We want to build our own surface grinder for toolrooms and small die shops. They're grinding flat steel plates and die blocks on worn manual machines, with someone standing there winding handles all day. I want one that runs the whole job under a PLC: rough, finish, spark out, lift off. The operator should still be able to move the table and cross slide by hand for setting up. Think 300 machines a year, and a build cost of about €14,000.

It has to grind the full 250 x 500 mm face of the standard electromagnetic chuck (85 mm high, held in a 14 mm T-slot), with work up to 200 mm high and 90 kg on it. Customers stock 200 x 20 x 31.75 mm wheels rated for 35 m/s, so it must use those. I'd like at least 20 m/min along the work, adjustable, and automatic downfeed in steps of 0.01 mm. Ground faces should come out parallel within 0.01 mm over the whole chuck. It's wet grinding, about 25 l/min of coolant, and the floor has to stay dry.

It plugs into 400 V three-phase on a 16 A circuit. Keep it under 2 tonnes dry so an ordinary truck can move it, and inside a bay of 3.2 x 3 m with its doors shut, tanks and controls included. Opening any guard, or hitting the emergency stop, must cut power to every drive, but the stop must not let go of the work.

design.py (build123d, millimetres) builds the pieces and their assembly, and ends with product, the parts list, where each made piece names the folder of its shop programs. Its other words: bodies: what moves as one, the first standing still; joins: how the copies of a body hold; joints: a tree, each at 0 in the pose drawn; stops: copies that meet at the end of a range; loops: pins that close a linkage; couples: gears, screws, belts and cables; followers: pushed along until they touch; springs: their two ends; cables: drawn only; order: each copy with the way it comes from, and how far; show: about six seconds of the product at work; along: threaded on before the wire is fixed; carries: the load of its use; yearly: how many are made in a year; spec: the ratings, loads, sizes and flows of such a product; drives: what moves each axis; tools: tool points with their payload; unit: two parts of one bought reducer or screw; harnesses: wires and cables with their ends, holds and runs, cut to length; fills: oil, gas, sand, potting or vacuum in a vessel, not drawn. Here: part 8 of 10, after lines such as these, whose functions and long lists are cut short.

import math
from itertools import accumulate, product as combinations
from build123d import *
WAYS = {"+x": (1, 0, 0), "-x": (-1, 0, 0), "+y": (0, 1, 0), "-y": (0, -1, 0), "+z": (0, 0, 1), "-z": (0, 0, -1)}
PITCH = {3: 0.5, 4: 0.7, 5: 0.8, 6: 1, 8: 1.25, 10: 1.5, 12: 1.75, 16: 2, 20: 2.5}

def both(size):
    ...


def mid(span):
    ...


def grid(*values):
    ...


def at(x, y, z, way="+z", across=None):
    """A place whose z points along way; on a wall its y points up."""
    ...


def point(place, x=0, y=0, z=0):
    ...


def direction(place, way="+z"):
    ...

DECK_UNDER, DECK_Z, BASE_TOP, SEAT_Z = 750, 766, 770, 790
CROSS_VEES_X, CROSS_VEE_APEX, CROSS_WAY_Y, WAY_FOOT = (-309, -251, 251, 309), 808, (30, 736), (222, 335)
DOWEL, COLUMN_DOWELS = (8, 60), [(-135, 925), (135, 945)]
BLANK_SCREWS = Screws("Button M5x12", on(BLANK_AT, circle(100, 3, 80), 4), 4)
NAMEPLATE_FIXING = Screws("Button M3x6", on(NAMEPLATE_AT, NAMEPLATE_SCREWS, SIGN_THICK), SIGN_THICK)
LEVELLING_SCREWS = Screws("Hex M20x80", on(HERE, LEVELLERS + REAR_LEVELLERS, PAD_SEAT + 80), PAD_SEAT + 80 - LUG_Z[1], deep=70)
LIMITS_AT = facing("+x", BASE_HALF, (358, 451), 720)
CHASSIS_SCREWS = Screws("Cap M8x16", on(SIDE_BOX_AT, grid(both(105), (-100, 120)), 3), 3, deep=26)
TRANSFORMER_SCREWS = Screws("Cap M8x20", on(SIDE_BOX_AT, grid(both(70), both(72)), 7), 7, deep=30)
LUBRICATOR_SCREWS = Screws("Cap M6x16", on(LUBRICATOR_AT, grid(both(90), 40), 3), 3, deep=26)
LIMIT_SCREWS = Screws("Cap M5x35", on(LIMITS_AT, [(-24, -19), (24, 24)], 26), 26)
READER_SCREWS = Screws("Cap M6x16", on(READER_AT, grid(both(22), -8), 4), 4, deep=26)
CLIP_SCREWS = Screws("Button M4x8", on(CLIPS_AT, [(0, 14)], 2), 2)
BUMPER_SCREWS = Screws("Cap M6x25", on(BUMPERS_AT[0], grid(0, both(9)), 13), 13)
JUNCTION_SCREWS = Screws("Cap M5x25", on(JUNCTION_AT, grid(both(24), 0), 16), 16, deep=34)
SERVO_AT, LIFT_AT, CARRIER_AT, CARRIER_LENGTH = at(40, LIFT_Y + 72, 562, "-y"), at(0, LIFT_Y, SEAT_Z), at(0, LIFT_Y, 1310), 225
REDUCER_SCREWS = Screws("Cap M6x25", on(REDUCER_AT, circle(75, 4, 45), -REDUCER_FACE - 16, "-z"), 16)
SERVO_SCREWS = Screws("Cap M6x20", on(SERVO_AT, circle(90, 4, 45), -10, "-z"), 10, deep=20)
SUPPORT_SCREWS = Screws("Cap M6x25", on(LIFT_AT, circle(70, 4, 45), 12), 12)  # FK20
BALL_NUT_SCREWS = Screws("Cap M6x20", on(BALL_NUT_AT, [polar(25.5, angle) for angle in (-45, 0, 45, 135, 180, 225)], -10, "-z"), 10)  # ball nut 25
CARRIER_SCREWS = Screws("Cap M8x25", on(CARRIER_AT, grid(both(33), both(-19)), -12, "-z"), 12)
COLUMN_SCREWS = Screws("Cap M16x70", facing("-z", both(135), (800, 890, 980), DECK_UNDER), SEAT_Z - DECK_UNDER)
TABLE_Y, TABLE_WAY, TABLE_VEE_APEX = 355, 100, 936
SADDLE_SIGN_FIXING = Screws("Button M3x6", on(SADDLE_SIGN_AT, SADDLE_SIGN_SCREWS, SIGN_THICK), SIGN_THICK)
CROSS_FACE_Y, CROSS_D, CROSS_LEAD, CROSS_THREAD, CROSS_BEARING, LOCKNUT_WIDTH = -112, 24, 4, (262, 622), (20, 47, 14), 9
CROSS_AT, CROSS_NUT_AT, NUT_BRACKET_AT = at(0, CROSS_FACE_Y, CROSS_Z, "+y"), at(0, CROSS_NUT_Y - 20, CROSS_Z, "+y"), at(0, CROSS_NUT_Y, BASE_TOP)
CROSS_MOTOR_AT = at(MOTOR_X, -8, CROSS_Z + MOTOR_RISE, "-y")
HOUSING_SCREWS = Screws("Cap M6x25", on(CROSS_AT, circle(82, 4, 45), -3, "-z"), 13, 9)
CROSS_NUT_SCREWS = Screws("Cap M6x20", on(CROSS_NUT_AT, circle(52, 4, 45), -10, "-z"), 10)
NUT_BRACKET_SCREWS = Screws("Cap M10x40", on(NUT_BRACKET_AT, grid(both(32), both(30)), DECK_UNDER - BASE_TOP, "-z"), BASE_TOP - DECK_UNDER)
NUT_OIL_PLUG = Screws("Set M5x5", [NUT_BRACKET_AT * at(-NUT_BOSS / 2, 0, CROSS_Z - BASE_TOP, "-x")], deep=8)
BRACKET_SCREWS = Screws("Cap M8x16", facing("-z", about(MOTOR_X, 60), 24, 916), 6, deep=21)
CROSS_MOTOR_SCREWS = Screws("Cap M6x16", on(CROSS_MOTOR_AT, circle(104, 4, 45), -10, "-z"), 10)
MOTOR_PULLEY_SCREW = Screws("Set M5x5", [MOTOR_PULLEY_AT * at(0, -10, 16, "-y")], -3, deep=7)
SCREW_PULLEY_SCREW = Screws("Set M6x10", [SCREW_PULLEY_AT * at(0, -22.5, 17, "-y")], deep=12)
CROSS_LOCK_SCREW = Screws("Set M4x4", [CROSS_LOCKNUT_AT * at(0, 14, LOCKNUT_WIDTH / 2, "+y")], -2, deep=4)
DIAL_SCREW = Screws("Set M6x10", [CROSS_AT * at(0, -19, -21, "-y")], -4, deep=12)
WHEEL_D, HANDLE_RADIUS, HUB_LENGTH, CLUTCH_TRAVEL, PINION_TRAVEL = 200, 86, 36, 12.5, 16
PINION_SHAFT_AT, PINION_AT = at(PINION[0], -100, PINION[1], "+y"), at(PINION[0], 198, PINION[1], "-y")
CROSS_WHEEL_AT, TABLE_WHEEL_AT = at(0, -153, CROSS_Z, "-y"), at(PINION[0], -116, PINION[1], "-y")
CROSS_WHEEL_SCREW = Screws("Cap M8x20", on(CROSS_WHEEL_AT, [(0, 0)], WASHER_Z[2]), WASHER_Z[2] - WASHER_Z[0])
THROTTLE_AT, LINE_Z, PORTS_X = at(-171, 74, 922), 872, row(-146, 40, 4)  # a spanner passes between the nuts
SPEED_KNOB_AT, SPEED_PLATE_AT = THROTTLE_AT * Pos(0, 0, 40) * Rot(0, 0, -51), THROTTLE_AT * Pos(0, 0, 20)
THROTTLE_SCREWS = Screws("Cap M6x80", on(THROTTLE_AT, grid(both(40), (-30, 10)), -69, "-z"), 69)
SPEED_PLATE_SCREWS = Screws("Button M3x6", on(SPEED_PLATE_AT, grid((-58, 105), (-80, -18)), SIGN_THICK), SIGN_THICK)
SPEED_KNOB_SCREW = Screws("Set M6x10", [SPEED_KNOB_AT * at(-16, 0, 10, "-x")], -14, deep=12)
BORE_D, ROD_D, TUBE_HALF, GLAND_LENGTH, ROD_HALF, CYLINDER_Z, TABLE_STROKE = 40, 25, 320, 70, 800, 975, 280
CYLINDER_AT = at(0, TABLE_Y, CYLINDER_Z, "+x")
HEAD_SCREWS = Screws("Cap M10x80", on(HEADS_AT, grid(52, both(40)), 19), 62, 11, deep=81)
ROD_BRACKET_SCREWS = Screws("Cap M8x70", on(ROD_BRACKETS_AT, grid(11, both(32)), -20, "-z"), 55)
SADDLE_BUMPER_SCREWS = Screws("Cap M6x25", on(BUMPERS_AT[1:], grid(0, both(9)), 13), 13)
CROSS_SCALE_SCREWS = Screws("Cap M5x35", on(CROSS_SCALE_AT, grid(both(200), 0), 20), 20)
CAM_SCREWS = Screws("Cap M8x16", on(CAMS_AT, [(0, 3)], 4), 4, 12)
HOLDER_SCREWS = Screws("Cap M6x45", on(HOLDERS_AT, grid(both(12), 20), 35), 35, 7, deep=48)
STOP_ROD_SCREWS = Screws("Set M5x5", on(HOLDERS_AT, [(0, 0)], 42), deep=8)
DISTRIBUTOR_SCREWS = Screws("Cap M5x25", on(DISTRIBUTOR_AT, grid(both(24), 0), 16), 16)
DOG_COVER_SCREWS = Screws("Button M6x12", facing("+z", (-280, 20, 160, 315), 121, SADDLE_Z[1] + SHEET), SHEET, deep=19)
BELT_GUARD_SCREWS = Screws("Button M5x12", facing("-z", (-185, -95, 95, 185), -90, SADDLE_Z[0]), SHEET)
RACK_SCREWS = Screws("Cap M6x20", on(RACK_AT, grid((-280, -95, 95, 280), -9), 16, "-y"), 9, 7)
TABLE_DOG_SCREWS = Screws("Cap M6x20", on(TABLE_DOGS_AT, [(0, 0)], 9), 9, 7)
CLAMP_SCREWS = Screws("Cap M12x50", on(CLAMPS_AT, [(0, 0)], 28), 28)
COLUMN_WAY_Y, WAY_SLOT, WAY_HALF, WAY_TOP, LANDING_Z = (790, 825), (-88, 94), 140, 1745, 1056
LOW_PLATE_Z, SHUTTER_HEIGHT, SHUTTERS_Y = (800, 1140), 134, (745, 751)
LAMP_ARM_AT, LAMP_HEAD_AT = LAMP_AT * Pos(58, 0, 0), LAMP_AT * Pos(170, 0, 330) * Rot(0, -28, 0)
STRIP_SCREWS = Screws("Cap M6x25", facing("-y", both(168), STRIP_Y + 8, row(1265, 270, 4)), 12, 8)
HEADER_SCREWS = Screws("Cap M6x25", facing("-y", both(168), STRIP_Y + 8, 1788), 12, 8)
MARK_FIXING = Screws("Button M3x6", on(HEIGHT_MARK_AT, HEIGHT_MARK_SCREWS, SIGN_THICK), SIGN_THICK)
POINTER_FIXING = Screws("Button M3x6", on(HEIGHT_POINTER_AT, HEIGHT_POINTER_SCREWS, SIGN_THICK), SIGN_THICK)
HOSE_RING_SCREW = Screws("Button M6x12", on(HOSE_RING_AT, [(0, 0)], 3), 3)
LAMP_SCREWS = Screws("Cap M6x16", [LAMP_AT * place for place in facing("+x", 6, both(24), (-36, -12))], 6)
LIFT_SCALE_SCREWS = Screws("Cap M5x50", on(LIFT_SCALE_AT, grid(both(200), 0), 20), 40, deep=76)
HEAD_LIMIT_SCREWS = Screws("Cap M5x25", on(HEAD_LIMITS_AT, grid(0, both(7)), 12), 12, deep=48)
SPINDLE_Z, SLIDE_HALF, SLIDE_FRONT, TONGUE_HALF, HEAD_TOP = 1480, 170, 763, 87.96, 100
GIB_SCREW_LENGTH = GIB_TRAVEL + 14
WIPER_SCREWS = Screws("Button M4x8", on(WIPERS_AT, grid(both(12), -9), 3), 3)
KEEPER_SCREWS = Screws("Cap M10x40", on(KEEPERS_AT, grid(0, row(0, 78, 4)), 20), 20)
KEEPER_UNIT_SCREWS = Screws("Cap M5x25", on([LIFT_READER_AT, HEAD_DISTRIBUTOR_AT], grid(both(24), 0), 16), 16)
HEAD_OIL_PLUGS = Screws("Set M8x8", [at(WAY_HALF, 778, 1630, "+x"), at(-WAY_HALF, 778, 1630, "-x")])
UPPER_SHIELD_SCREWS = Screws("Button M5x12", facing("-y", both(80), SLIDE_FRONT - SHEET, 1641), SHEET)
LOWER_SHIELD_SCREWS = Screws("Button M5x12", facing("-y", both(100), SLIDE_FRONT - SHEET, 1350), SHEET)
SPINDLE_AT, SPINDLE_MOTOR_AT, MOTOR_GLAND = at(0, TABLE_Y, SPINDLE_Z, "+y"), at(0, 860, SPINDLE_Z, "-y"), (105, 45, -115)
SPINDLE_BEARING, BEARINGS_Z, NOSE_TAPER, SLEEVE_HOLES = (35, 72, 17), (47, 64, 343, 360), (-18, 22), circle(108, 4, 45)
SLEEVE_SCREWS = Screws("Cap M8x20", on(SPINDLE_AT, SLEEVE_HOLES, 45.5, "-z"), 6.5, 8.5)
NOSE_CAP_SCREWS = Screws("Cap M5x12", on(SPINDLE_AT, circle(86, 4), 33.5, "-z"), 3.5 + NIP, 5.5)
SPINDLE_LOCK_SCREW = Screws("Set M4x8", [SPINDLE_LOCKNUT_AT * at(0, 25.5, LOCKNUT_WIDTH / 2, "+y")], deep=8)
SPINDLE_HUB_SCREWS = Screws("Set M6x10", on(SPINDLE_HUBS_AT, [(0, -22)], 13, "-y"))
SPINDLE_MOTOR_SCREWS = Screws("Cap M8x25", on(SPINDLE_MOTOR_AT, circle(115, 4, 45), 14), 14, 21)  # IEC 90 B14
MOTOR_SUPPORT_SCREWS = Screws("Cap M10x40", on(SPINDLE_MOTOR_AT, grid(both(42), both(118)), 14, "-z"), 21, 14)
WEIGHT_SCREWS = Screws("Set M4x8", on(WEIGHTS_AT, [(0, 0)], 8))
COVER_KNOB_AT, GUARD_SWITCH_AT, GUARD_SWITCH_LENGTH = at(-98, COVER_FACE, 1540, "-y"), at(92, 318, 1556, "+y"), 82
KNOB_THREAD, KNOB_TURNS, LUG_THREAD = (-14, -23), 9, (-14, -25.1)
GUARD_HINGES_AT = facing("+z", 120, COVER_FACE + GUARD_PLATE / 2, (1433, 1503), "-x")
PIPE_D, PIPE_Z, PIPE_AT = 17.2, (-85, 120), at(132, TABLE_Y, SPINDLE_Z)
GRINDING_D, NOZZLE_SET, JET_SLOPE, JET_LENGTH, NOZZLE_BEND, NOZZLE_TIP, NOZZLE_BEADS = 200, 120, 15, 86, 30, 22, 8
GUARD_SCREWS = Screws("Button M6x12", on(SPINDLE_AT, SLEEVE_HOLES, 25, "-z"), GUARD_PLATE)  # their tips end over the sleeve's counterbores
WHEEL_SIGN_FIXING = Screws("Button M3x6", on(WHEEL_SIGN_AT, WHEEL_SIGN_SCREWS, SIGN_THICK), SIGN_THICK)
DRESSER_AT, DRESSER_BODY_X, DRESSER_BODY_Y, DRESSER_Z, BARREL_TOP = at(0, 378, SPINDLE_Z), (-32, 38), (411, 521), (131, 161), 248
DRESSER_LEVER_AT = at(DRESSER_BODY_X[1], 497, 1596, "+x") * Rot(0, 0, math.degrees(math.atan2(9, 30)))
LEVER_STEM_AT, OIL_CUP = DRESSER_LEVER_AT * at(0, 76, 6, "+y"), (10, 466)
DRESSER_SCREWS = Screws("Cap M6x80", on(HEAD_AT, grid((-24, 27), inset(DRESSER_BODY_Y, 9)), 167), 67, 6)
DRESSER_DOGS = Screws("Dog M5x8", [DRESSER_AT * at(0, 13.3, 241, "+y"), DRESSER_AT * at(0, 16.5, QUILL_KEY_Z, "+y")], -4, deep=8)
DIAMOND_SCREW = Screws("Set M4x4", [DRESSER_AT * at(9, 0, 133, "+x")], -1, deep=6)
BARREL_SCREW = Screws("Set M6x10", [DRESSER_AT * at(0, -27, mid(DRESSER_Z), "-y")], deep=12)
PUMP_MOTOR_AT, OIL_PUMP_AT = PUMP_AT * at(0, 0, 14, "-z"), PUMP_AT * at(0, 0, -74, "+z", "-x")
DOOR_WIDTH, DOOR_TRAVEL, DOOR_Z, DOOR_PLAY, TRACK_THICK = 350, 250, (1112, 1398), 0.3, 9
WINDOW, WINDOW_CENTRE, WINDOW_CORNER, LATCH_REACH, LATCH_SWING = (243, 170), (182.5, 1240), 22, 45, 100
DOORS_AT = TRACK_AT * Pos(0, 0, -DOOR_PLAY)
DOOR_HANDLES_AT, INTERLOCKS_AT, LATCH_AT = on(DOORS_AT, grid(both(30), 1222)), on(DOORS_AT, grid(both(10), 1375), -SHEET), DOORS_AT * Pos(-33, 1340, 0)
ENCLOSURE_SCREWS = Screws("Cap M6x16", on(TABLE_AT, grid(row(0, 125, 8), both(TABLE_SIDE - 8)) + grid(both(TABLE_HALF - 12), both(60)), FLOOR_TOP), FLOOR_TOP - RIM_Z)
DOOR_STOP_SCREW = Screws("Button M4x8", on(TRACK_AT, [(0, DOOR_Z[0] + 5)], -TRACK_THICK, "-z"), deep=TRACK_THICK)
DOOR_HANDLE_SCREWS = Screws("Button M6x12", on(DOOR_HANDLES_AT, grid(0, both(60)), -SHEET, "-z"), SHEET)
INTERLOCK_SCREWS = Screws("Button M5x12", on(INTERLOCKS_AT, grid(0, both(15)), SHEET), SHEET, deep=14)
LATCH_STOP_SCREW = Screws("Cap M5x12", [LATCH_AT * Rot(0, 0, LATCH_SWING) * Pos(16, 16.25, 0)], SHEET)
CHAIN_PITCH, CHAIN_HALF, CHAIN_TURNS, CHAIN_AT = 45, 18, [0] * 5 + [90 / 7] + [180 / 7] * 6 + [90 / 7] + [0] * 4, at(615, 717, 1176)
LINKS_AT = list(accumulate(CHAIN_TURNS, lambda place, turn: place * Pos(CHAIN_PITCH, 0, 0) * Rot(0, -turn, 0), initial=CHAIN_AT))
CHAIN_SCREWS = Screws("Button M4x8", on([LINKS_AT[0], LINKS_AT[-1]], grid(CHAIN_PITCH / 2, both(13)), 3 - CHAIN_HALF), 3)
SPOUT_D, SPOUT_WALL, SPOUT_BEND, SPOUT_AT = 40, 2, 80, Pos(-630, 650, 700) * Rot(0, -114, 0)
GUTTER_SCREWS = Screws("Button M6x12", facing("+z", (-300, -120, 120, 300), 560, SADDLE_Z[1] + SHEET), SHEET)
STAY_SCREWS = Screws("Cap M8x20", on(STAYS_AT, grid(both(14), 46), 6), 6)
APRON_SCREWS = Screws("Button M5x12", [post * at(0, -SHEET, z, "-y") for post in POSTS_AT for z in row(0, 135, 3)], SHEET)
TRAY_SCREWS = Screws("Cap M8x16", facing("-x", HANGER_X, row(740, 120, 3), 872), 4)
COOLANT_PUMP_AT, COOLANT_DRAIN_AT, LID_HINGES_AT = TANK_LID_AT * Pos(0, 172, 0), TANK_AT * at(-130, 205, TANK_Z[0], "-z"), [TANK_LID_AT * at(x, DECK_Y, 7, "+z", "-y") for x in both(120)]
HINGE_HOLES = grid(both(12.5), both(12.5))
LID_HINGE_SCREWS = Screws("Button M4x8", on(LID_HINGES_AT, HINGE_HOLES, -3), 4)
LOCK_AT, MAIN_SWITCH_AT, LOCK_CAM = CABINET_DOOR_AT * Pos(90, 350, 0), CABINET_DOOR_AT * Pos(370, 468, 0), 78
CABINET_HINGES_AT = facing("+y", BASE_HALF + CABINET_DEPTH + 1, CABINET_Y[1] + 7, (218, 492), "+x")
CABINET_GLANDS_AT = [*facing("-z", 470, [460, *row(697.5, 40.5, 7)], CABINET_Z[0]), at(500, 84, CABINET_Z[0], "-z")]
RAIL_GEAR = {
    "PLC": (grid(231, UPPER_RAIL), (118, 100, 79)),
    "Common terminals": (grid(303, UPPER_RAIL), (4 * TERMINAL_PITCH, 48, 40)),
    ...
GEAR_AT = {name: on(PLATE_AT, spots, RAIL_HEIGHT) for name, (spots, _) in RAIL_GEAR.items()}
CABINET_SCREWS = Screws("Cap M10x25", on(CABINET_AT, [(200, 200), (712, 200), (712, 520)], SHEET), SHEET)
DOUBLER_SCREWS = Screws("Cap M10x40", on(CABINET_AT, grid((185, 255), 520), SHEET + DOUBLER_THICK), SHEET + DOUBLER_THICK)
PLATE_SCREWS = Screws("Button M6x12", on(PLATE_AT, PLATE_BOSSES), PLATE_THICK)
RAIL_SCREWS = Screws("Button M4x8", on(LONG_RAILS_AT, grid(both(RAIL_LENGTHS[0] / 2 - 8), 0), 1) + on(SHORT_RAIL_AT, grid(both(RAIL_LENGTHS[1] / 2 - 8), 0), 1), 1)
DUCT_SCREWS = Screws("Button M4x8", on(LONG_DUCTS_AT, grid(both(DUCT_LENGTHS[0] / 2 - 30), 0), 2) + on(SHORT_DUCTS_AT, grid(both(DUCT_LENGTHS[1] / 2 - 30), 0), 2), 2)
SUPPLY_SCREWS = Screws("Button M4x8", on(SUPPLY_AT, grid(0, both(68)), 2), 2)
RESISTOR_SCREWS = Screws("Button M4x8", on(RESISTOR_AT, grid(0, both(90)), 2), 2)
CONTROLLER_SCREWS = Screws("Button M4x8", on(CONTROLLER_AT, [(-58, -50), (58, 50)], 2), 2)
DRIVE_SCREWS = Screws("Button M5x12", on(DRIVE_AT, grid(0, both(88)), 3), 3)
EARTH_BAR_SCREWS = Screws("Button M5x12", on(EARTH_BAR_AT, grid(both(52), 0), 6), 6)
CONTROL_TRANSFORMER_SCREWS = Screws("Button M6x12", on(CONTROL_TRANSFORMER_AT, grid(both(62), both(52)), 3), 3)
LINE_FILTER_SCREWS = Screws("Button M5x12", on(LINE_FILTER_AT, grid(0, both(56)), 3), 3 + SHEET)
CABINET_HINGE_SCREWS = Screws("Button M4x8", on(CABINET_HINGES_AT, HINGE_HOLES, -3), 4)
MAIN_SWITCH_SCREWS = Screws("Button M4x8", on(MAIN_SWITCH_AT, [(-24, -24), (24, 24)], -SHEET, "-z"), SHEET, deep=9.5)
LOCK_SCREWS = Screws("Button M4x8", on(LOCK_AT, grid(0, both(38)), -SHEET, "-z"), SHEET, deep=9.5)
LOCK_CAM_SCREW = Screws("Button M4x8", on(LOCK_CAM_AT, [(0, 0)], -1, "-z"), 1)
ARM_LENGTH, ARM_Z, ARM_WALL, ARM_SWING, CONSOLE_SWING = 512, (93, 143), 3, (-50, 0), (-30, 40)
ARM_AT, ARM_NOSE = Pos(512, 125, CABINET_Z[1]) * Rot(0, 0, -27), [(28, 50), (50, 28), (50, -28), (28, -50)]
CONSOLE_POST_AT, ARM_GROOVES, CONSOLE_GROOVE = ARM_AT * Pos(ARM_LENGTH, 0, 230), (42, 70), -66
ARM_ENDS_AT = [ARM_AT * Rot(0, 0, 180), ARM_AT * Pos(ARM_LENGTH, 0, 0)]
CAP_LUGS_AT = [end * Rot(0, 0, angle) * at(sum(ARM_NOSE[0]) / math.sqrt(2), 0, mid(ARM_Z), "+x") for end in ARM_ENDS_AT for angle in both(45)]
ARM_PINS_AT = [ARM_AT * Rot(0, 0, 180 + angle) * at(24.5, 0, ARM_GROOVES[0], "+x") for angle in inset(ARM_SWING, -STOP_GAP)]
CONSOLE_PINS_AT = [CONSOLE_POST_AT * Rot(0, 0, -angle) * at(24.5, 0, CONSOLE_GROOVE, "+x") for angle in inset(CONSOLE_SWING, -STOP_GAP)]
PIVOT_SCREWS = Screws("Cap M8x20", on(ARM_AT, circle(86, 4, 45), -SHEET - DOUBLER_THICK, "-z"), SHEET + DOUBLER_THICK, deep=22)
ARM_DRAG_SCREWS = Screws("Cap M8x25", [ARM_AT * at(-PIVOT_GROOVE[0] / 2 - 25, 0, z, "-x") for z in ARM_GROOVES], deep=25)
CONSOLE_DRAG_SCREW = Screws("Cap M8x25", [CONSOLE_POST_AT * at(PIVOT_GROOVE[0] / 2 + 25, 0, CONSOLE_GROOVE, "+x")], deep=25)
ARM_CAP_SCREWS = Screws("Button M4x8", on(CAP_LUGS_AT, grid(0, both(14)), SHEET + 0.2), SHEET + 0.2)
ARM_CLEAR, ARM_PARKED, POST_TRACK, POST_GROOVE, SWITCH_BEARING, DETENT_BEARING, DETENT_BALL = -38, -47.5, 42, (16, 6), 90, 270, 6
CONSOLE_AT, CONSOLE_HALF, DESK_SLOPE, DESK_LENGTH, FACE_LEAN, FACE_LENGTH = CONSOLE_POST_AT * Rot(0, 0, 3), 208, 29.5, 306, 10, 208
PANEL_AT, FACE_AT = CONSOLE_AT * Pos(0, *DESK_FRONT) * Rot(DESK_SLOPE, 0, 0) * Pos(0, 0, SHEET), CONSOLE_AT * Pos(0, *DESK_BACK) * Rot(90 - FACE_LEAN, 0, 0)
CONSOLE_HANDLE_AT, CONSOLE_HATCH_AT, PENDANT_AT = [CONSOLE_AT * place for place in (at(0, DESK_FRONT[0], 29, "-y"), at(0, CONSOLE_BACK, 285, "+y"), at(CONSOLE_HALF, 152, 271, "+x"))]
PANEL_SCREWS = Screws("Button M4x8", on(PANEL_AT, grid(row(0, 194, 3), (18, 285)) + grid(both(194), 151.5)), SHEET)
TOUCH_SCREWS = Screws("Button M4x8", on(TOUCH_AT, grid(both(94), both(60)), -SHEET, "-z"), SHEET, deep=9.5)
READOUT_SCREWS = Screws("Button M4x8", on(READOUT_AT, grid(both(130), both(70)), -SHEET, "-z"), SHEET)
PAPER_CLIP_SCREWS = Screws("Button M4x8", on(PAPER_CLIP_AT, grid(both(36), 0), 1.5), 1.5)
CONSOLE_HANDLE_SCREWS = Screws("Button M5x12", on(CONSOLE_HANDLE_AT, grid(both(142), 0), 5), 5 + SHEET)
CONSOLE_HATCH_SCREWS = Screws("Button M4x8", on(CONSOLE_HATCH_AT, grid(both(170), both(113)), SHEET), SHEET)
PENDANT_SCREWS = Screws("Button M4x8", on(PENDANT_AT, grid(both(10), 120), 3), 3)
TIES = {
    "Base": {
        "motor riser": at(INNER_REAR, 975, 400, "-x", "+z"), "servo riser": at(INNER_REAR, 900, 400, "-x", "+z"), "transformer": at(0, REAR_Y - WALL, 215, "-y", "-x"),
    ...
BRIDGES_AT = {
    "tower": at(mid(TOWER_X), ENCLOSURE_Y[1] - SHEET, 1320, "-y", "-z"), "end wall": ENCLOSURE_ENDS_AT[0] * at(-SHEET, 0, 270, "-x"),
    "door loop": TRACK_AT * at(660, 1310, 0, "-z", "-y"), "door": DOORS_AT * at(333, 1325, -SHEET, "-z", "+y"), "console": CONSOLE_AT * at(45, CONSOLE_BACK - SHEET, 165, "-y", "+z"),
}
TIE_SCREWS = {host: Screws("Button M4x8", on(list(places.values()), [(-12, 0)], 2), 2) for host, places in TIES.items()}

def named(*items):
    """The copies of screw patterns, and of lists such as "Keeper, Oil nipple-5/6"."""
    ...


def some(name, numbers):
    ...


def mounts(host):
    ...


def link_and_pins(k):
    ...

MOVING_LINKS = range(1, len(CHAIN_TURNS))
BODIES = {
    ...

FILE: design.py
    "right door": named("Right door, Tie bridge-4, Window-2, Interlock switch, Door handle-2, Latch stud-2, Latch nut-2", *DOOR_HANDLE_SCREWS.names[2:], *INTERLOCK_SCREWS.names[2:]),
    "door latch": named("Door latch"),
    "cover plate": named("Top cover plate-2"),
    "wheel cover": named("Hinge socket, Wheel cover, Guard magnet, Wheel data plate", WHEEL_SIGN_FIXING),
    "cover knob": named("Cover knob"),
    "nozzle": named("Coolant pipe, Nozzle, Coolant valve, Hose fitting"),
    "coolant valve": named("Valve lever"),
    "dresser": named("Dresser barrel, Dresser slide, Quill spring, Dowel-1", DRESSER_DOGS, BARREL_SCREW),
    "dresser lever": named("Dresser lever, Lever stem, Ball knob"),
    "dresser knob": named("Dresser screw, Dresser knob"),
    "diamond": named("Dresser quill, Diamond", DIAMOND_SCREW),
    "lamp arm": named("Lamp arm, Lamp link"),
    "lamp head": named("Lamp head"),
    "cabinet door": named(
        "Cabinet door, Earth stud-2, Door gasket, Document pocket, Main switch plate, Lock plate, Hinge flap-1/2", MAIN_SWITCH_SCREWS, LOCK_SCREWS,
        *[name for name, (x, _) in zip(CABINET_HINGE_SCREWS.names, 2 * HINGE_HOLES) if x > 0]),
    "cabinet lock": named("Lock handle, Lock cam, Cam washer", LOCK_CAM_SCREW),
    "main switch": named("Main switch knob"),
    "isolator": named("Isolator shaft"),
    "arm": named("Arm tube, Arm post, Console post, Cap lug, Arm cap, Arm nose, Cable grommet", ARM_DRAG_SCREWS, CONSOLE_DRAG_SCREW, ARM_CAP_SCREWS),
    "console": named(
        "Console back, Console face, Console left side, Console right side, Console hatch, Console pivot, Stop pin-3/4, Oil grommet-2, Earth stud-3/4/5, Tie bridge-5, Weld nut-3/4, Console handle",
        "Readout, Readout screen, Readout keys, Paper clip, Pendant, Control panel, Touch panel, Touch screen, Button body, Button cap, Selector body, Selector knob",
        "Stop button body, Stop mushroom, Chuck potentiometer, Buzzer, Panel plug, Panel nut",
        PANEL_SCREWS, TOUCH_SCREWS, READOUT_SCREWS, PAPER_CLIP_SCREWS, CONSOLE_HANDLE_SCREWS, CONSOLE_HATCH_SCREWS, PENDANT_SCREWS),
    "pendant dial": named("Pendant dial"),
    "tank lid": named("Coolant lid, Lid handle, Hinge flap-3/4", *[name for name, (x, _) in zip(LID_HINGE_SCREWS.names, 2 * HINGE_HOLES) if x > 0]),
    "front limit": named("Limit plunger-1"),
    "rear limit": named("Limit plunger-2"),
    **{f"chain link {k}": named(link_and_pins(k)) for k in MOVING_LINKS},
}


def joined(how, pairs):
    return [[part, host, how] for hosts, parts in pairs.items() for host in named(hosts) for part in named(parts)]


JOINS = [
    *joined("weld", {
        "Base cover": "Servo hood", "Dog cover": "Sensor box", "Wheel cover": "Hinge socket",
        "Enclosure floor": "Enclosure front, Enclosure rear, Enclosure end", "Enclosure front": "Enclosure end, Door track, Door guide, Tie bridge-3",
        "Enclosure rear": "Enclosure end, Tower side, Tie bridge-1", "Enclosure end-1": "Tie bridge-2", "Right door": "Tie bridge-4",
        "Tower wrap": "Tower side, Tower foot", "Tower foot": "Tower side", "Gutter": "Gutter end, Left splash wall, Right splash wall",
        "Left splash wall": "Wall stay-1, Apron post-1", "Right splash wall": "Wall stay-2, Apron post-2, Chain bracket",
        "Tray floor": "Tray side, Tray hanger, Grit pot, Tray spout", "Tray hanger": "Tray side", "Grit pot": "Grit pot floor",
        "Guard band": "Guard back, Guard lug, Pipe clamp, Duct cheek, Hinge fork", "Duct cheek": "Duct outer wall, Duct inner wall, Extraction stub",
        "Cabinet body": "Cabinet frame, Pivot doubler, Plate boss, Weld nut-1/2, Earth stud-1/6", "Cabinet frame": "Cabinet lip, Pivot doubler", "Cabinet door": "Earth stud-2",
        "Arm tube": "Arm post, Console post, Cap lug", "Console face": "Weld nut-3/4, Console left side, Console right side",
        "Console back": "Console pivot, Console face, Console left side, Console right side, Earth stud-3/4/5, Tie bridge-5",
        "Coolant trough": "Coolant tank end, Coolant baffle, Pump deck, Tank socket-1", "Coolant tank end-1": "Chest handle-1", "Coolant tank end-2": "Chest handle-2",
        "Coolant lid": "Lid handle", "Pump deck": "Weld nut-5/6/7/8", "Oil trough": "Oil tank end, Oil baffle, Oil tank skid, Lid nut, Tank socket-2/3"}),
    *joined("press", {
        "Base": "Oil grommet-1, Dowel-2/3", "Ball screw": "Screw support core, Screw key", "Saddle": "Pinion bush", "Cross screw": "Cross bearing inner, Clutch pin", "Cross handwheel": "Idler bearing",
        "Pinion shaft": "Pinion pin", "Piston rod": "Piston pin", "Table": "Table spout", "Cylinder head-1": "Rod wiper-1", "Cylinder head-2": "Rod wiper-2",
        "Spindle": "Spindle bearing inner, Spindle key", "Dresser slide": "Dowel-1", "Dresser screw": "Dresser knob", "Arm pivot": "Stop pin-1/2", "Console pivot": "Stop pin-3/4",
        "Hinge fork-1": "Hinge pin-1", "Hinge fork-2": "Hinge pin-2", "Arm cap": "Cable grommet", "Console back": "Oil grommet-2", **dict(link_and_pins(k + 1).split(", ") for k in range(len(CHAIN_TURNS)))}),
    *joined("snap", {
        "Base": "Base plug", "Long rail-1": "PLC, Common terminals, Isolator, Relay-1/2/3/4/5/6/9, Motor breaker, Solid state relay, Miniature breaker-5",
        "Long rail-2": "Miniature breaker-1/2/3/4, Contactor, Timer, Relay-7/8/10", "Short rail": "Terminal row",
        **{duct: duct.replace("duct", "duct lid") for duct in named("Long duct, Short duct")},
        **{f"Contactor-{k}": f"Auxiliary contact-{blocks}" for k, blocks in ((1, 1), (3, 2), (4, 3), (5, 4), (6, "5/6"))}}),
    *joined("glue", {
        "Saddle": "Saddle liner", "Table": "Table vee liner, Table flat liner", "Left door": "Window-1", "Right door": "Window-2", "Dresser barrel": "Dog screw M5x8",
        "Wheel cover": "Guard magnet", "Cabinet door": "Door gasket, Document pocket", "Touch panel": "Touch screen"}),
    *joined("crimp", {
        "Right cylinder pipe": "Stud fitting-1, Elbow union-2", "Left cylinder pipe": "Stud fitting-2, Elbow union-1",
        "Front feed pipe": "Stud fitting-3, Bulkhead union-1", "Rear feed pipe": "Stud fitting-4, Bulkhead union-2",
        "Short link pipe": "Stud fitting-5, Elbow union-1", "Long link pipe": "Stud fitting-6, Elbow union-2", "Pressure pipe": "Stud fitting-7/8", "Return pipe": "Return fitting"}),
    *joined("clamp", {"Tray spout": "Drain hose clip", "Coolant pump": "Hose clip-1", "Hose coupling": "Hose clip-2/3"}),
]


def joint(name, kind, base, place, way="+z", span=None, holds=None, **more):
    """It moves the body of its name along or about a direction of place."""
    words = {"range": span, "holds_by": holds if holds in (None, "hand") else named(holds), **more}
    return {"name": name, "type": kind, "on": base, "moves": name, "at": point(place), "axis": direction(place, way), **{key: value for key, value in words.items() if value}}


SADDLE_TRAVEL, HEAD_TRAVEL, NOZZLE_TRAVEL, PARKED = (-140, 135), (-240, 55), (-50, 125), {"arm": ARM_PARKED}
JOINTS = [
    joint("saddle", "slide", "frame", at(CROSS_VEES_X[2], TABLE_Y, CROSS_VEE_APEX - 10), "+y", SADDLE_TRAVEL, lifts_off=True, after=PARKED),
    joint("table", "slide", "saddle", CYLINDER_AT, "+z", both(TABLE_STROKE), after=PARKED),
    joint("head", "slide", "frame", at(0, mid(COLUMN_WAY_Y), SPINDLE_Z), "+z", HEAD_TRAVEL, after={"nozzle": NOZZLE_SET}),
    joint("spindle", "hinge", "head", SPINDLE_AT * Pos(0, 0, BEARINGS_Z[1])),
    joint("cross screw", "hinge", "saddle", CROSS_AT * Pos(0, 0, CROSS_BEARING[2])),
    joint("cross handwheel", "turn-slide", "saddle", CROSS_WHEEL_AT, "-z", {"slide": (0, CLUTCH_TRAVEL), "turn": both(180)}, "hand"),
    joint("cross rotor", "hinge", "saddle", CROSS_MOTOR_AT, "-z"),
    joint("lift screw", "hinge", "frame", LIFT_AT),
    joint("servo rotor", "hinge", "frame", SERVO_AT, "-z"),
    joint("oil pump", "hinge", "frame", PUMP_MOTOR_AT, "-z"),
    joint("table handwheel", "turn-slide", "saddle", PINION_SHAFT_AT, "+z", {"slide": (0, PINION_TRAVEL), "turn": both(180)}, "hand"),
    joint("speed lever", "hinge", "saddle", THROTTLE_AT, "+z", (-90, 0)),
    *[joint(f"{side} door", "slide", "table", DOORS_AT * Pos(x, DOOR_Z[0], 0), way, (0, DOOR_TRAVEL), after={"door latch": LATCH_SWING})
      for side, x, way in zip(("left", "right"), both(DOOR_WIDTH / 2), ("-x", "+x"))],
    joint("door latch", "hinge", "left door", LATCH_AT, "+z", (0, LATCH_SWING), "hand"),
    joint("cover plate", "slide", "frame", at(0, SHUTTERS_Y[1], SPINDLE_Z + HEAD_TOP), "+z", (-65, HEAD_TRAVEL[1])),
    joint("wheel cover", "hinge", "head", GUARD_HINGES_AT[0], "+z", (0, 203), after={"cover knob": 360 * KNOB_TURNS}),
    joint("cover knob", "screw", "head", COVER_KNOB_AT * Pos(0, 0, mid(KNOB_THREAD)), "+z", (0, 360 * KNOB_TURNS), pitch=PITCH[8], comes_out=True),
    joint("nozzle", "slide", "head", PIPE_AT * Pos(0, 0, 60), "+z", NOZZLE_TRAVEL, "Pipe knob, Coolant pipe"),
    joint("coolant valve", "hinge", "nozzle", PIPE_AT * Pos(0, -15, PIPE_Z[1] + 25), "+y", (0, 90), "Coolant valve, Valve lever"),
    joint("dresser lever", "hinge", "head", DRESSER_LEVER_AT, "+z", (0, 39.6), "hand"),
    joint("dresser", "slide", "head", DRESSER_AT * Pos(0, 110, mid(DRESSER_Z)), "-y", (0, 36)),
    joint("dresser knob", "hinge", "dresser", DRESSER_AT * Pos(0, 0, 240), "+z", (0, 25 * 360), "Dresser screw, Dresser barrel"),
    joint("diamond", "slide", "dresser", DRESSER_AT * Pos(0, 0, 170), "-z", (0, 25)),
    joint("lamp arm", "hinge", "frame", LAMP_ARM_AT, "+y", (0, 30), "Lamp foot, Lamp arm"),
    joint("lamp head", "hinge", "lamp arm", LAMP_HEAD_AT, "+y", both(30), "Lamp link, Lamp head"),
    joint("cabinet door", "hinge", "frame", CABINET_HINGES_AT[0], "-y", (0, 180), after={"cabinet lock": 90}),
    joint("cabinet lock", "hinge", "cabinet door", LOCK_AT, "+z", (0, 90), "Lock plate, Lock handle"),
    joint("main switch", "hinge", "cabinet door", MAIN_SWITCH_AT, "+z", (0, 90), "Main switch plate, Main switch knob"),
    joint("isolator", "hinge", "frame", GEAR_AT["Isolator"][0] * Pos(0, 0, 60), "+z", (0, 90), "Isolator, Isolator shaft"),
    joint("arm", "hinge", "frame", ARM_AT * Pos(0, 0, mid(ARM_GROOVES)), "+z", ARM_SWING, f"{ARM_DRAG_SCREWS.names[0]}, Arm pivot"),
    joint("console", "hinge", "arm", CONSOLE_POST_AT * Pos(0, 0, -40), "+z", CONSOLE_SWING, f"{CONSOLE_DRAG_SCREW.names[0]}, Console pivot"),
    joint("pendant dial", "hinge", "console", PENDANT_AT * Pos(0, 0, 30), holds="Pendant, Pendant dial"),
    joint("tank lid", "hinge", "frame", LID_HINGES_AT[0], "-y", (0, 100), "hand"),
    *[joint(f"{end} limit", "slide", "frame", place * Pos(0, 30, 24), "+y", (-6, 0)) for end, place in zip(("front", "rear"), LIMITS_AT)],
    *[joint(f"chain link {k}", "hinge", f"chain link {k - 1}" if k > 1 else "saddle", LINKS_AT[k], "-y", both(50), limp=True) for k in MOVING_LINKS],
]


def put(names, way=None, travel=None, **more):
    """A step of the order. way: where the pieces come from, or their path from their place outward."""
    step = {"put": [names] if names[0] == "@" else named(names), **more}
    if way and not travel:
        step["path"] = way
    if travel:
        step.update({"from": WAYS[way] if isinstance(way, str) else way, "travel": travel})
    return [step]


def way_out(place, length, onward=()):
    """A path along the z of a place, and on by moves (lists) or through points (tuples)."""
    path, here = [[length * value for value in direction(place)]], Vector(point(place, z=length))
    for leg in onward:
        path.append(leg if isinstance(leg, list) else list(Vector(leg) - here))
        here += Vector(path[-1])
    return path


def fasten(*patterns, onward=None):
    """The screws go in along their axes: those of one pattern and side in one step, or singly if they come a longer way."""
    steps = {}
    for screws in patterns:
        for name, place in zip(screws.names, screws.places):
            path = way_out(place, screws.length + screws.sink + 5 - min(screws.grip, 0), onward or ())
            steps.setdefault((screws, *path[0]) if onward is None else name, {"put": [], "path": path})["put"].append(name)
    return list(steps.values())


def unit(name, way, travel, *steps, **more):
    """What is built aside, and then put in as one."""
    return [{"group": name, "steps": sum(steps, [])}, *put("@" + name, way, travel, **more)]


def tie_mounts(host):
    steps, screws = [], TIE_SCREWS[host]
    for mount, screw, name, place in zip(named(mounts(host)), screws.names, TIES[host], screws.places):
        path = way_out(place, 20, next((way for names, way in HIDDEN_TIES.items() if name in names.split(", ")), ()))
        steps += put(mount, path) + put(screw, path)
    return steps


FROM_REAR, BY_HATCH, BY_BASE_REAR, BY_COLUMN_REAR = [[0, 60, 0], [0, 0, -40], [0, 250, 0]], grid((0, -450), 392, 450), grid(0, (950, 1200), 650), grid(0, (950, 1200), 1350)
HIDDEN_TIES = {"saddle loop, switch riser": BY_HATCH, "motor riser, servo riser, transformer": BY_BASE_REAR, "motor loop, low limit, limit riser, high limit, oil loop, scale loop, scale riser": BY_COLUMN_REAR}
ORDER = sum([
    put("Levelling pad"),
    unit("base", "+z", 100, put("Base"), put("Levelling nut-1/2", "-x", 80), put("Levelling nut-3/4", "+x", 80), put("Levelling nut-5/6", "+y", 80),
         *[put(f"{LEVELLING_SCREWS.name}-{k}/{k + 1}", [[0, 0, 50], way]) for k, way in ((1, [-80, 0, 0]), (3, [80, 0, 0]), (5, [0, 80, 0]))]),
    put("Lifting pin-1, Cable gland-11/12", "+x", 60), put("Lifting pin-2, Cable gland-10, Oil grommet-1", "-x", 60), put("Lifting pin-3/4", "+y", 60),
    put("Blanking disc, Base plug, Name plate", "-y", 80), fasten(BLANK_SCREWS, NAMEPLATE_FIXING), tie_mounts("Base"), put("Oil junction", [[0, 0, -280], [-300, 0, 0]]), fasten(JUNCTION_SCREWS),
    unit("downfeed gear", [[0, 0, 4], [0, 350, 0]], None, put("Reducer case, Reducer output, Reducer worm"), put("Servo motor case, Servo motor shaft", "+y", 60), fasten(SERVO_SCREWS)),
    fasten(REDUCER_SCREWS),
    unit("downfeed screw", "+z", 320, put("Ball screw, Ball nut"), put("Screw support housing, Screw support core", "-z", 300), put("Screw key", "+y", 50), put("Nut carrier", "+z", 150),
         fasten(BALL_NUT_SCREWS)),
    fasten(SUPPORT_SCREWS),
    unit("saddle", "+z", 700,
         put("Saddle"), put("Saddle liner", "-z", 40), put("Oil elbow-1/2", [[0, 0, 10], [120, 0, 0], [0, 0, -100]]), put("Oil elbow-3/4", [[0, 0, 10], [-120, 0, 0], [0, 0, -100]]),
         put("Saddle distributor, Oil nipple-2/3/4", "-z", 160), fasten(DISTRIBUTOR_SCREWS), tie_mounts("Saddle"),
         put("Bulkhead union", [[150, 0, 0], [0, 0, -120]]), put("Bulkhead nut", "-x", 220),
         *[put(pipe, [[20, 0, 0], [100, 0, -20], [0, 0, -100]]) for pipe in ("Front feed pipe", "Rear feed pipe")],
         unit("speed valve", [[0, -16, 0], [0, 0, -220]], None, put("Throttle body, Throttle spool"), put("Stud fitting-3/4/5/6", "+y", 40)), fasten(THROTTLE_SCREWS),
         put("Short link pipe, Long link pipe", [[0, 20, 0], [0, 0, -120]]), put("Elbow union", [[0, 20, 0], [0, 0, -150]]),
         put("Motor bracket", "-z", 160), fasten(BRACKET_SCREWS),
         unit("cross drive", [[0, 50, 0], [0, 0, -160]], None, put("Cross motor case, Cross motor shaft"), put("Motor pulley", "-y", 50), fasten(MOTOR_PULLEY_SCREW)),
         fasten(CROSS_MOTOR_SCREWS, onward=[[0, 170, 0], [0, 0, -150]]),
         unit("cross spindle", "-y", 700, put("Cross screw"), put("Cross housing", "-y", 150), *[put(f"Cross bearing inner-{k}, Cross bearing outer-{k}", "-y", 130) for k in (2, 1)],
              put("Cross locknut", "-y", 100), fasten(CROSS_LOCK_SCREW)),
         put("Index ring", "-y", 100), fasten(HOUSING_SCREWS), put("Screw pulley", [[0, 576, 0], [0, 0, -120]]), fasten(SCREW_PULLEY_SCREW), put("Cross belt", in_place="wound"),
         put("Cross nut", "+y", 650), unit("nut bracket", "+y", 650, put("Nut bracket"), put("Oil nipple-1", "-z", 20), fasten(NUT_OIL_PLUG)), fasten(CROSS_NUT_SCREWS, onward=[[0, -15, 0], [0, 0, -130]]),
         put("Belt guard", "-z", 160), fasten(BELT_GUARD_SCREWS),
         put("Pinion bush-1", "-y", 150), put("Pinion bush-2", [[0, 34, 0], [0, 0, 60]]), put("Pinion", "+z", 80), put("Pinion shaft", "-y", 420), put("Pinion pin", "+z", 80),
         unit("cylinder", "+z", 130,
              put("Piston rod"), unit("piston", "+x", 920, put("Piston"), put("Piston bore seal-1", "-x", 70), put("Piston bore seal-2", "+x", 70)),
              put("Piston pin", "+y", 60), put("Piston seal-1", "-x", 850), put("Piston seal-2", "+x", 850), put("Cylinder tube", "+x", 1200),
              *[unit(f"cylinder head {k}", out, 580, put(f"Cylinder head-{k}"), *[put(f"{part}-{k}", out, 50) for part in ("Rod guide", "Rod seal", "Rod wiper")],
                     put(f"Tube seal-{k}, Stud fitting-{k}", inward, 40), put(f"Port plug-{k}", side, 20)) for k, out, inward, side in ((1, "+x", "-x", "+y"), (2, "-x", "+x", "-y"))],
              put("Right cylinder pipe", [[-20, 0, 0], [0, 60, 0]]), put("Left cylinder pipe", [[20, 0, 0], [0, -60, 0]]),
              *[put(f"{part}-{k}", way, 60) for part in ("Rod bracket", "Rod nut") for k, way in ((1, "+x"), (2, "-x"))]),
         fasten(HEAD_SCREWS)),

    fasten(NUT_BRACKET_SCREWS), put("Hose end-1/2", "-x", 520),
    put("Cross dial", "-y", 100), fasten(DIAL_SCREW), put("Clutch pin", "-z", 900), put("Release spring, Pinion spring", "-y", 100),
    unit("cross handwheel", "-y", 100, put("Cross handwheel"), *[put(f"Idler bearing-{k}", "-y", 40) for k in (1, 2)]),
    put("Table handwheel", "-y", 100),
    put("Handwheel washer, Pinion washer", "-y", 80), fasten(CROSS_WHEEL_SCREW), put("Dome nut", "-y", 80), put("Wheel handle, Saddle sign plate", "-y", 120), fasten(SADDLE_SIGN_FIXING),
    put("Speed plate", "+z", 400), fasten(SPEED_PLATE_SCREWS), put("Speed knob", "+z", 400), fasten(SPEED_KNOB_SCREW), put("Speed lever", direction(SPEED_KNOB_AT, "+x"), 500),
    put("Bumper-2/3, Cross scale", "-x", 550), put("Overtravel cam", "+x", 550), fasten(SADDLE_BUMPER_SCREWS, CROSS_SCALE_SCREWS, CAM_SCREWS),
    unit("cross stops", "+x", 550, put("Stop rod"), put("Cross dog-1", "-y", 200), put("Cross dog-2", "+y", 200), put("Dog knob", "+x", 30),
         put("Rod holder-1", "-y", 60), put("Rod holder-2", "+y", 60), fasten(STOP_ROD_SCREWS)),
    fasten(HOLDER_SCREWS),
    put("Column", [[0, 0, 2], [0, 120, 0]]), fasten(COLUMN_SCREWS, onward=BY_BASE_REAR),
    *[put(f"Dowel-{k}", way_out(at(*spot, DECK_UNDER, "-z"), 80, BY_BASE_REAR)) for k, spot in enumerate(COLUMN_DOWELS, 2)], tie_mounts("Column"),
    put("Head limit switch-1", [[0, 30, 0], [60, 0, 60], [0, 250, 0]]), put("Head limit switch-2", [[0, 30, 0], [60, 0, -120], [0, 250, 0]]),
    *[put(part, [[0, 30, 0], [-60, 0, 40], [0, 250, 0]]) for part in ("Scale spacer", "Lift scale")], fasten(HEAD_LIMIT_SCREWS, LIFT_SCALE_SCREWS, onward=BY_COLUMN_REAR),
    unit("head slide", "-y", 1200, put("Head"), put("Head buffer, Way wiper-1/2", "+z", 40), put("Way wiper-3/4", "-z", 40), fasten(WIPER_SCREWS, HEAD_OIL_PLUGS)),
    fasten(CARRIER_SCREWS, onward=[[0, -1000, 0]]),
    put("Gib", FROM_REAR), put("Keeper", FROM_REAR), fasten(KEEPER_SCREWS), put("Gib screw-1", [[0, 0, 25], [0, 100, 0], [0, 0, -120], [0, 200, 0]]), put("Gib screw-2", [[0, 0, -GIB_SCREW_LENGTH], [0, 300, 0]]),
    put("Lift reader", [[-22, 0, 0], [0, 250, 0]]), put("Head distributor", [[30, 60, 0], [0, 250, 0]]), put("Oil nipple-5/6/7/8/9", FROM_REAR), fasten(KEEPER_UNIT_SCREWS),
    unit("cartridge", "-y", 1200, put("Spindle"), *[put(f"Spindle bearing inner-{k}, Spindle bearing outer-{k}", "+y", 420) for k in (1, 2)],
         put("Spindle spacer", "+y", 420), put("Spindle sleeve", "+y", 420), *[put(f"Spindle bearing inner-{k}, Spindle bearing outer-{k}", "+y", 120) for k in (3, 4)],
         unit("spindle nut", "+y", 80, put("Spindle locknut"), fasten(SPINDLE_LOCK_SCREW)), put("Tail cap", "+y", 80), put("Spindle key", "+z", 80), put("Spindle coupling hub-1", "+y", 60),
         put(SPINDLE_HUB_SCREWS.names[0], direction(SPINDLE_HUB_SCREWS.places[0]), 130), put("Spindle spider", "+y", 40)),
    fasten(SLEEVE_SCREWS), put("Nose cap", "-y", 750), fasten(NOSE_CAP_SCREWS),
    unit("spindle motor", "+y", 300, put("Spindle motor case, Spindle motor shaft"), put("Spindle coupling hub-2", "-y", 60), put(SPINDLE_HUB_SCREWS.names[1], direction(SPINDLE_HUB_SCREWS.places[1]), 130),
         put("Cable gland-15", "+z", 70), put("Motor support", "-y", 90), fasten(SPINDLE_MOTOR_SCREWS)),
    fasten(MOTOR_SUPPORT_SCREWS), put("Upper shield", [[0, 0, 5], [0, -400, 0]]), put("Lower shield", "-y", 1100), fasten(UPPER_SHIELD_SCREWS, LOWER_SHIELD_SCREWS),
    put("Left column strip", "+z", 1100), put("Top cover plate", [[10, 0, 0], [0, -450, 0]]), put("Bottom cover plate", [[10, 0, 0], [0, -40, 0], [0, 0, 200], [0, -1000, 0]]),
    put("Right column strip", [[15, 0, 0], [0, 0, 1100]]), put("Column header, Height mark", "-y", 1100), fasten(STRIP_SCREWS, onward=[[0, 0, 1000]]), fasten(HEADER_SCREWS, MARK_FIXING),
    put("Hose ring", "-x", 700), put("Lamp foot, Lamp arm, Lamp link, Lamp head", "+x", 700), fasten(HOSE_RING_SCREW, LAMP_SCREWS),
    unit("splash wall", [[0, 0, 120], [0, -1000, 0]], None, put("Gutter"), put("Gutter end-1", "-x", 20), put("Gutter end-2", "+x", 20), put("Left splash wall, Right splash wall", "+z", 60),
         put("Wall stay, Chain bracket", "+y", 40), put("Apron post", "-y", 100), put("Apron", "-y", 100), fasten(APRON_SCREWS), tie_mounts("Chain bracket")),
    fasten(GUTTER_SCREWS, STAY_SCREWS),
    unit("tray", "-x", 620, put("Tray floor"), put("Tray side-1", "-y", 20), put("Tray side-2", "+y", 20), put("Tray hanger", "+x", 20), put("Grit pot, Tray spout", "-z", 20),
         put("Grit pot floor", "-z", 100)),
    fasten(TRAY_SCREWS), put("Drain hose clip", direction(SPOUT_AT), 450),
    unit("table", [[0, 0, 120], [0, -900, 0]], None, put("Table"), put("Table vee liner, Table flat liner", "-z", 40), put("Rack", "-y", 40), fasten(RACK_SCREWS), put("Table spout", "+y", 40),
         put("Dog nut-1", "-x", 560), put("Dog nut-2", "+x", 720), put("Table dog", "-y", 40), fasten(TABLE_DOG_SCREWS)),
    fasten(ROD_BRACKET_SCREWS),
    unit("dog cover", "+z", 950, put("Dog cover"), put("Proximity switch-1/2", "+y", 90), put("Sensor nut-1/2", "-y", 60), put("Sensor nut-3/4", "+y", 60), put("Sensor box", "-y", 60)),
    fasten(DOG_COVER_SCREWS), put("T nut-1", [[70, 0, 0], [0, 0, 100]]), put("T nut-2", [[-70, 0, 0], [0, 0, 100]]),
    unit("chuck", [[0, 0, 20], [0, -800, 0]], None, put("Chuck, Pole separators"), put("Chuck socket", "+x", 30)), put("Chuck clamp-1", "+x", 700), put("Chuck clamp-2", "-x", 850), fasten(CLAMP_SCREWS),
    put("Floor gasket", [[0, 0, 110], [0, -700, 0]]),
    unit("enclosure", [[0, 0, 110], [0, -60, 0]], None, put("Enclosure front"), put("Door track, Door guide", "+y", 20), put("Enclosure floor", "-z", 30), put("Enclosure rear", "+y", 20),
         put("Enclosure end", "+z", 360),
         unit("tower", "+z", 80, put("Tower wrap"), put("Tower side-1", "-x", 20), put("Tower side-2", "+x", 20), put("Tower foot", "-z", 80)),
         *[put(f"Tie bridge-{k}", way_out(place, 60, [[-100, 0, 0], [0, 0, 300]])) for k, place in zip((1, 2, 3), BRIDGES_AT.values())]),
    fasten(ENCLOSURE_SCREWS, onward=[[0, 0, 130], (0, 250, 1230), [0, -600, 0]]), put("Left door", [[60, 0, 0], [0, 0, 320]]),
    unit("right door", [[-60, 0, 0], [0, 0, 320]], None, put("Right door"), put("Tie bridge-4", "+y", 20), aside={"Left door-1": [-100, 0, 0]}), fasten(DOOR_STOP_SCREW),
    put("Window, Interlock magnet, Interlock switch", [[0, 40, 0], [0, 0, 300]]), put("Door handle, Door latch", "-y", 450), fasten(INTERLOCK_SCREWS, DOOR_HANDLE_SCREWS, LATCH_STOP_SCREW),
    put("Latch stud", "-y", 450), put("Latch nut", [[0, 40, 0], [0, 0, 100]]),
    unit("energy chain", "+y", 500, put("Chain link-1"),
         *[put(f"Chain link-{k}", [[60 * value for value in direction(link, "+x")]]) for k, link in enumerate(LINKS_AT[1:], 2)],
         *[put(some("Chain pin", range(first, 2 * len(CHAIN_TURNS) + 1, 2)), way, 20) for first, way in ((1, "-y"), (2, "+y"))]),
    fasten(CHAIN_SCREWS),
    unit("wheel guard", "-y", 720, put("Guard back"), put("Guard band", "-y", 20), put("Guard lug", "-y", 20),
         unit("duct", "-x", 20, put("Duct cheek-2"), put("Duct outer wall, Duct inner wall", "-y", 20), put("Duct cheek-1", "-y", 20), put("Extraction stub", "+z", 20)),
         put("Pipe clamp, Hinge fork", "+x", 20), put("Guard switch", "+y", 100), put("Guard switch nut", "+y", 40)),
    fasten(GUARD_SCREWS),
    unit("wheel set", [[0, -110, 0], [0, 0, 500]], None, put("Wheel hub"), put("Grinding wheel", "-y", 60), put("Wheel flange", "-y", 40),
         *[put(f"Balance weight-{k}", "-y", 30, turn={"at": point(SPINDLE_AT), "axis": direction(SPINDLE_AT), "angle": angle}) for k, angle in enumerate((-180, -60, 60), 1)], fasten(WEIGHT_SCREWS)),
    put("Wheel nut", "-y", 650),
    unit("wheel cover", [[0, -80, 0]], None, put("Wheel cover"), put("Hinge socket", "+x", 20), put("Guard magnet", "+y", 20), put("Wheel data plate", "-y", 30), fasten(WHEEL_SIGN_FIXING)),
    put("Hinge pin-1", [[0, 0, -55], [0, -60, 0]]), put("Hinge pin-2", "+z", 400), put("Cover knob", "-y", 650),
    put("Coolant pipe", "+z", 500), put("Nozzle", [[0, 0, -20], [160, 0, 0], [0, 0, 400]]), put("Pipe knob", "+x", 900), put("Coolant valve, Valve lever", "+z", 300), put("Hose fitting", "+z", 300),
    put("Dresser body", "+z", 300),
    unit("dresser slide", "+z", 300, put("Dresser barrel"), unit("feed screw", "+z", 100, put("Dresser screw"), put("Dresser knob", "+z", 30)), put("Quill spring", "-z", 130),
         unit("quill", "-z", 130, put("Dresser quill"), put("Diamond", "-z", 30), fasten(DIAMOND_SCREW)), fasten(DRESSER_DOGS),
         put("Dresser slide", "-z", 80), fasten(BARREL_SCREW), put("Dowel-1", "+x", 50)),
    put("Dresser lid", "+z", 300), fasten(DRESSER_SCREWS), put("Oil cup", "+z", 300), put("Dresser lever", "+x", 1000), put("Lever pivot", "+x", 1000),
    *[put(part, direction(LEVER_STEM_AT), 250) for part in ("Lever stem", "Ball knob")], put("Height pointer", [[0, -20, 0], [300, 0, 0]]), fasten(POINTER_FIXING),
    put("Bumper-1", "-x", 750), put("Scale reader", [[0, 0, -60], [-100, 0, -100]]), put("Limit switch, Limit plunger", "+x", 700), fasten(BUMPER_SCREWS, READER_SCREWS, LIMIT_SCREWS),
    put("Cable gland-13", "-y", 700), put("Cable gland-14", "+y", 700), put("Lubricator, Oil reservoir, Oil alarm, Oil gauge, Oil timer, Oil outlet", "-x", 750), put("Cable clip", "+x", 700),
    put("Side chassis", "-x", 900), fasten(LUBRICATOR_SCREWS, CLIP_SCREWS, CHASSIS_SCREWS), put("Servo transformer", "-x", 900), fasten(TRANSFORMER_SCREWS),
    unit("cabinet", "+x", 700, put("Cabinet body"), put("Weld nut-1/2", "-z", 20), tie_mounts("Cabinet body"), put("Pivot doubler, Plate boss", "+x", 260), put("Earth stud-1/6", [[0, -30, 0], [200, 0, 0]]),
         put("Cabinet frame", "+x", 20), put("Cabinet lip", "+x", 20), put(some("Cable gland", range(1, len(CABINET_GLANDS_AT) + 1)), "-z", 30), put("Gland nut", [[0, 0, 40], [200, 0, 0]]),
         put("Arm pivot", "+z", 60), fasten(PIVOT_SCREWS, onward=[[0, 0, -20], [200, 0, 0]]),
         *[put(f"Stop pin-{k}", way_out(pin, 30)) for k, pin in enumerate(ARM_PINS_AT, 1)]),
    fasten(CABINET_SCREWS, DOUBLER_SCREWS),
    unit("switchgear", "+x", 700, put("Mounting plate"), put("Long rail, Short rail, Long duct, Short duct", "+x", 20), fasten(RAIL_SCREWS, DUCT_SCREWS),
         put("Power supply, Servo drive, Brake resistor, Control transformer, Chuck controller, Earth bar", "+x", 80),
         fasten(SUPPLY_SCREWS, DRIVE_SCREWS, RESISTOR_SCREWS, CONTROL_TRANSFORMER_SCREWS, CONTROLLER_SCREWS, EARTH_BAR_SCREWS), put(", ".join([*RAIL_GEAR, "Isolator shaft"]), "+x", 200), put("Auxiliary contact", "+x", 200)),
    fasten(PLATE_SCREWS), put("Line filter", [[0, 0, 20], [250, 0, 0]]), fasten(LINE_FILTER_SCREWS, onward=[[0, 0, 70], [200, 0, 0]]),
    *[put(part, [[0, 0, -50], [200, 0, 0]]) for part in ("Proximity switch-3, Park detent", "Sensor nut-5")],
    unit("arm", [[0, 0, 90], [200, -200, 0]], None, put("Arm tube"), put("Arm post", "-z", 20), put("Console post", "+z", 20),
         *[put(f"Cap lug-{k}", direction(lug), 80) for k, lug in enumerate(CAP_LUGS_AT, 1)],
         *[put(part, direction(ARM_ENDS_AT[k], "+x"), 80) for part, k in (("Arm cap", 0), ("Arm nose", 1), ("Cable grommet", 0))], fasten(ARM_CAP_SCREWS)),
    fasten(ARM_DRAG_SCREWS),
    unit("console", [[0, 0, 90], [200, -200, 0]], None, put("Console back"), put("Console pivot, Oil grommet-2", "-z", 20), put("Earth stud-3/4/5", "+z", 450), put("Tie bridge-5", direction(BRIDGES_AT["console"]), 420),
         unit("console face", direction(PANEL_AT), 520, put("Console face"), put("Weld nut-3/4", direction(CONSOLE_AT, "+y"), 520)),
         put("Console left side", direction(CONSOLE_AT, "-x"), 200), put("Console right side", direction(CONSOLE_AT, "+x"), 200),
         *[put(f"Stop pin-{k}", direction(pin), 350) for k, pin in enumerate(CONSOLE_PINS_AT, 3)],
         put("Readout, Readout screen, Readout keys, Paper clip", direction(FACE_AT), 500), fasten(PAPER_CLIP_SCREWS),
         fasten(READOUT_SCREWS, onward=[tuple(point(CONSOLE_HATCH_AT, z=z)) for z in both(35)]),
         unit("panel", direction(PANEL_AT), 500, put("Control panel"), put("Touch panel, Touch screen", direction(PANEL_AT), 200), fasten(TOUCH_SCREWS),
              put("Button body, Button cap, Selector body, Selector knob, Stop button body, Stop mushroom, Chuck potentiometer, Buzzer, Panel plug", direction(PANEL_AT), 220),
              put("Panel nut", direction(PANEL_AT, "-z"), 200)),
         put("Console handle", direction(CONSOLE_HANDLE_AT), 200), put("Pendant, Pendant dial", direction(PENDANT_AT), 80), fasten(PANEL_SCREWS, CONSOLE_HANDLE_SCREWS, PENDANT_SCREWS)),
    fasten(CONSOLE_DRAG_SCREW),
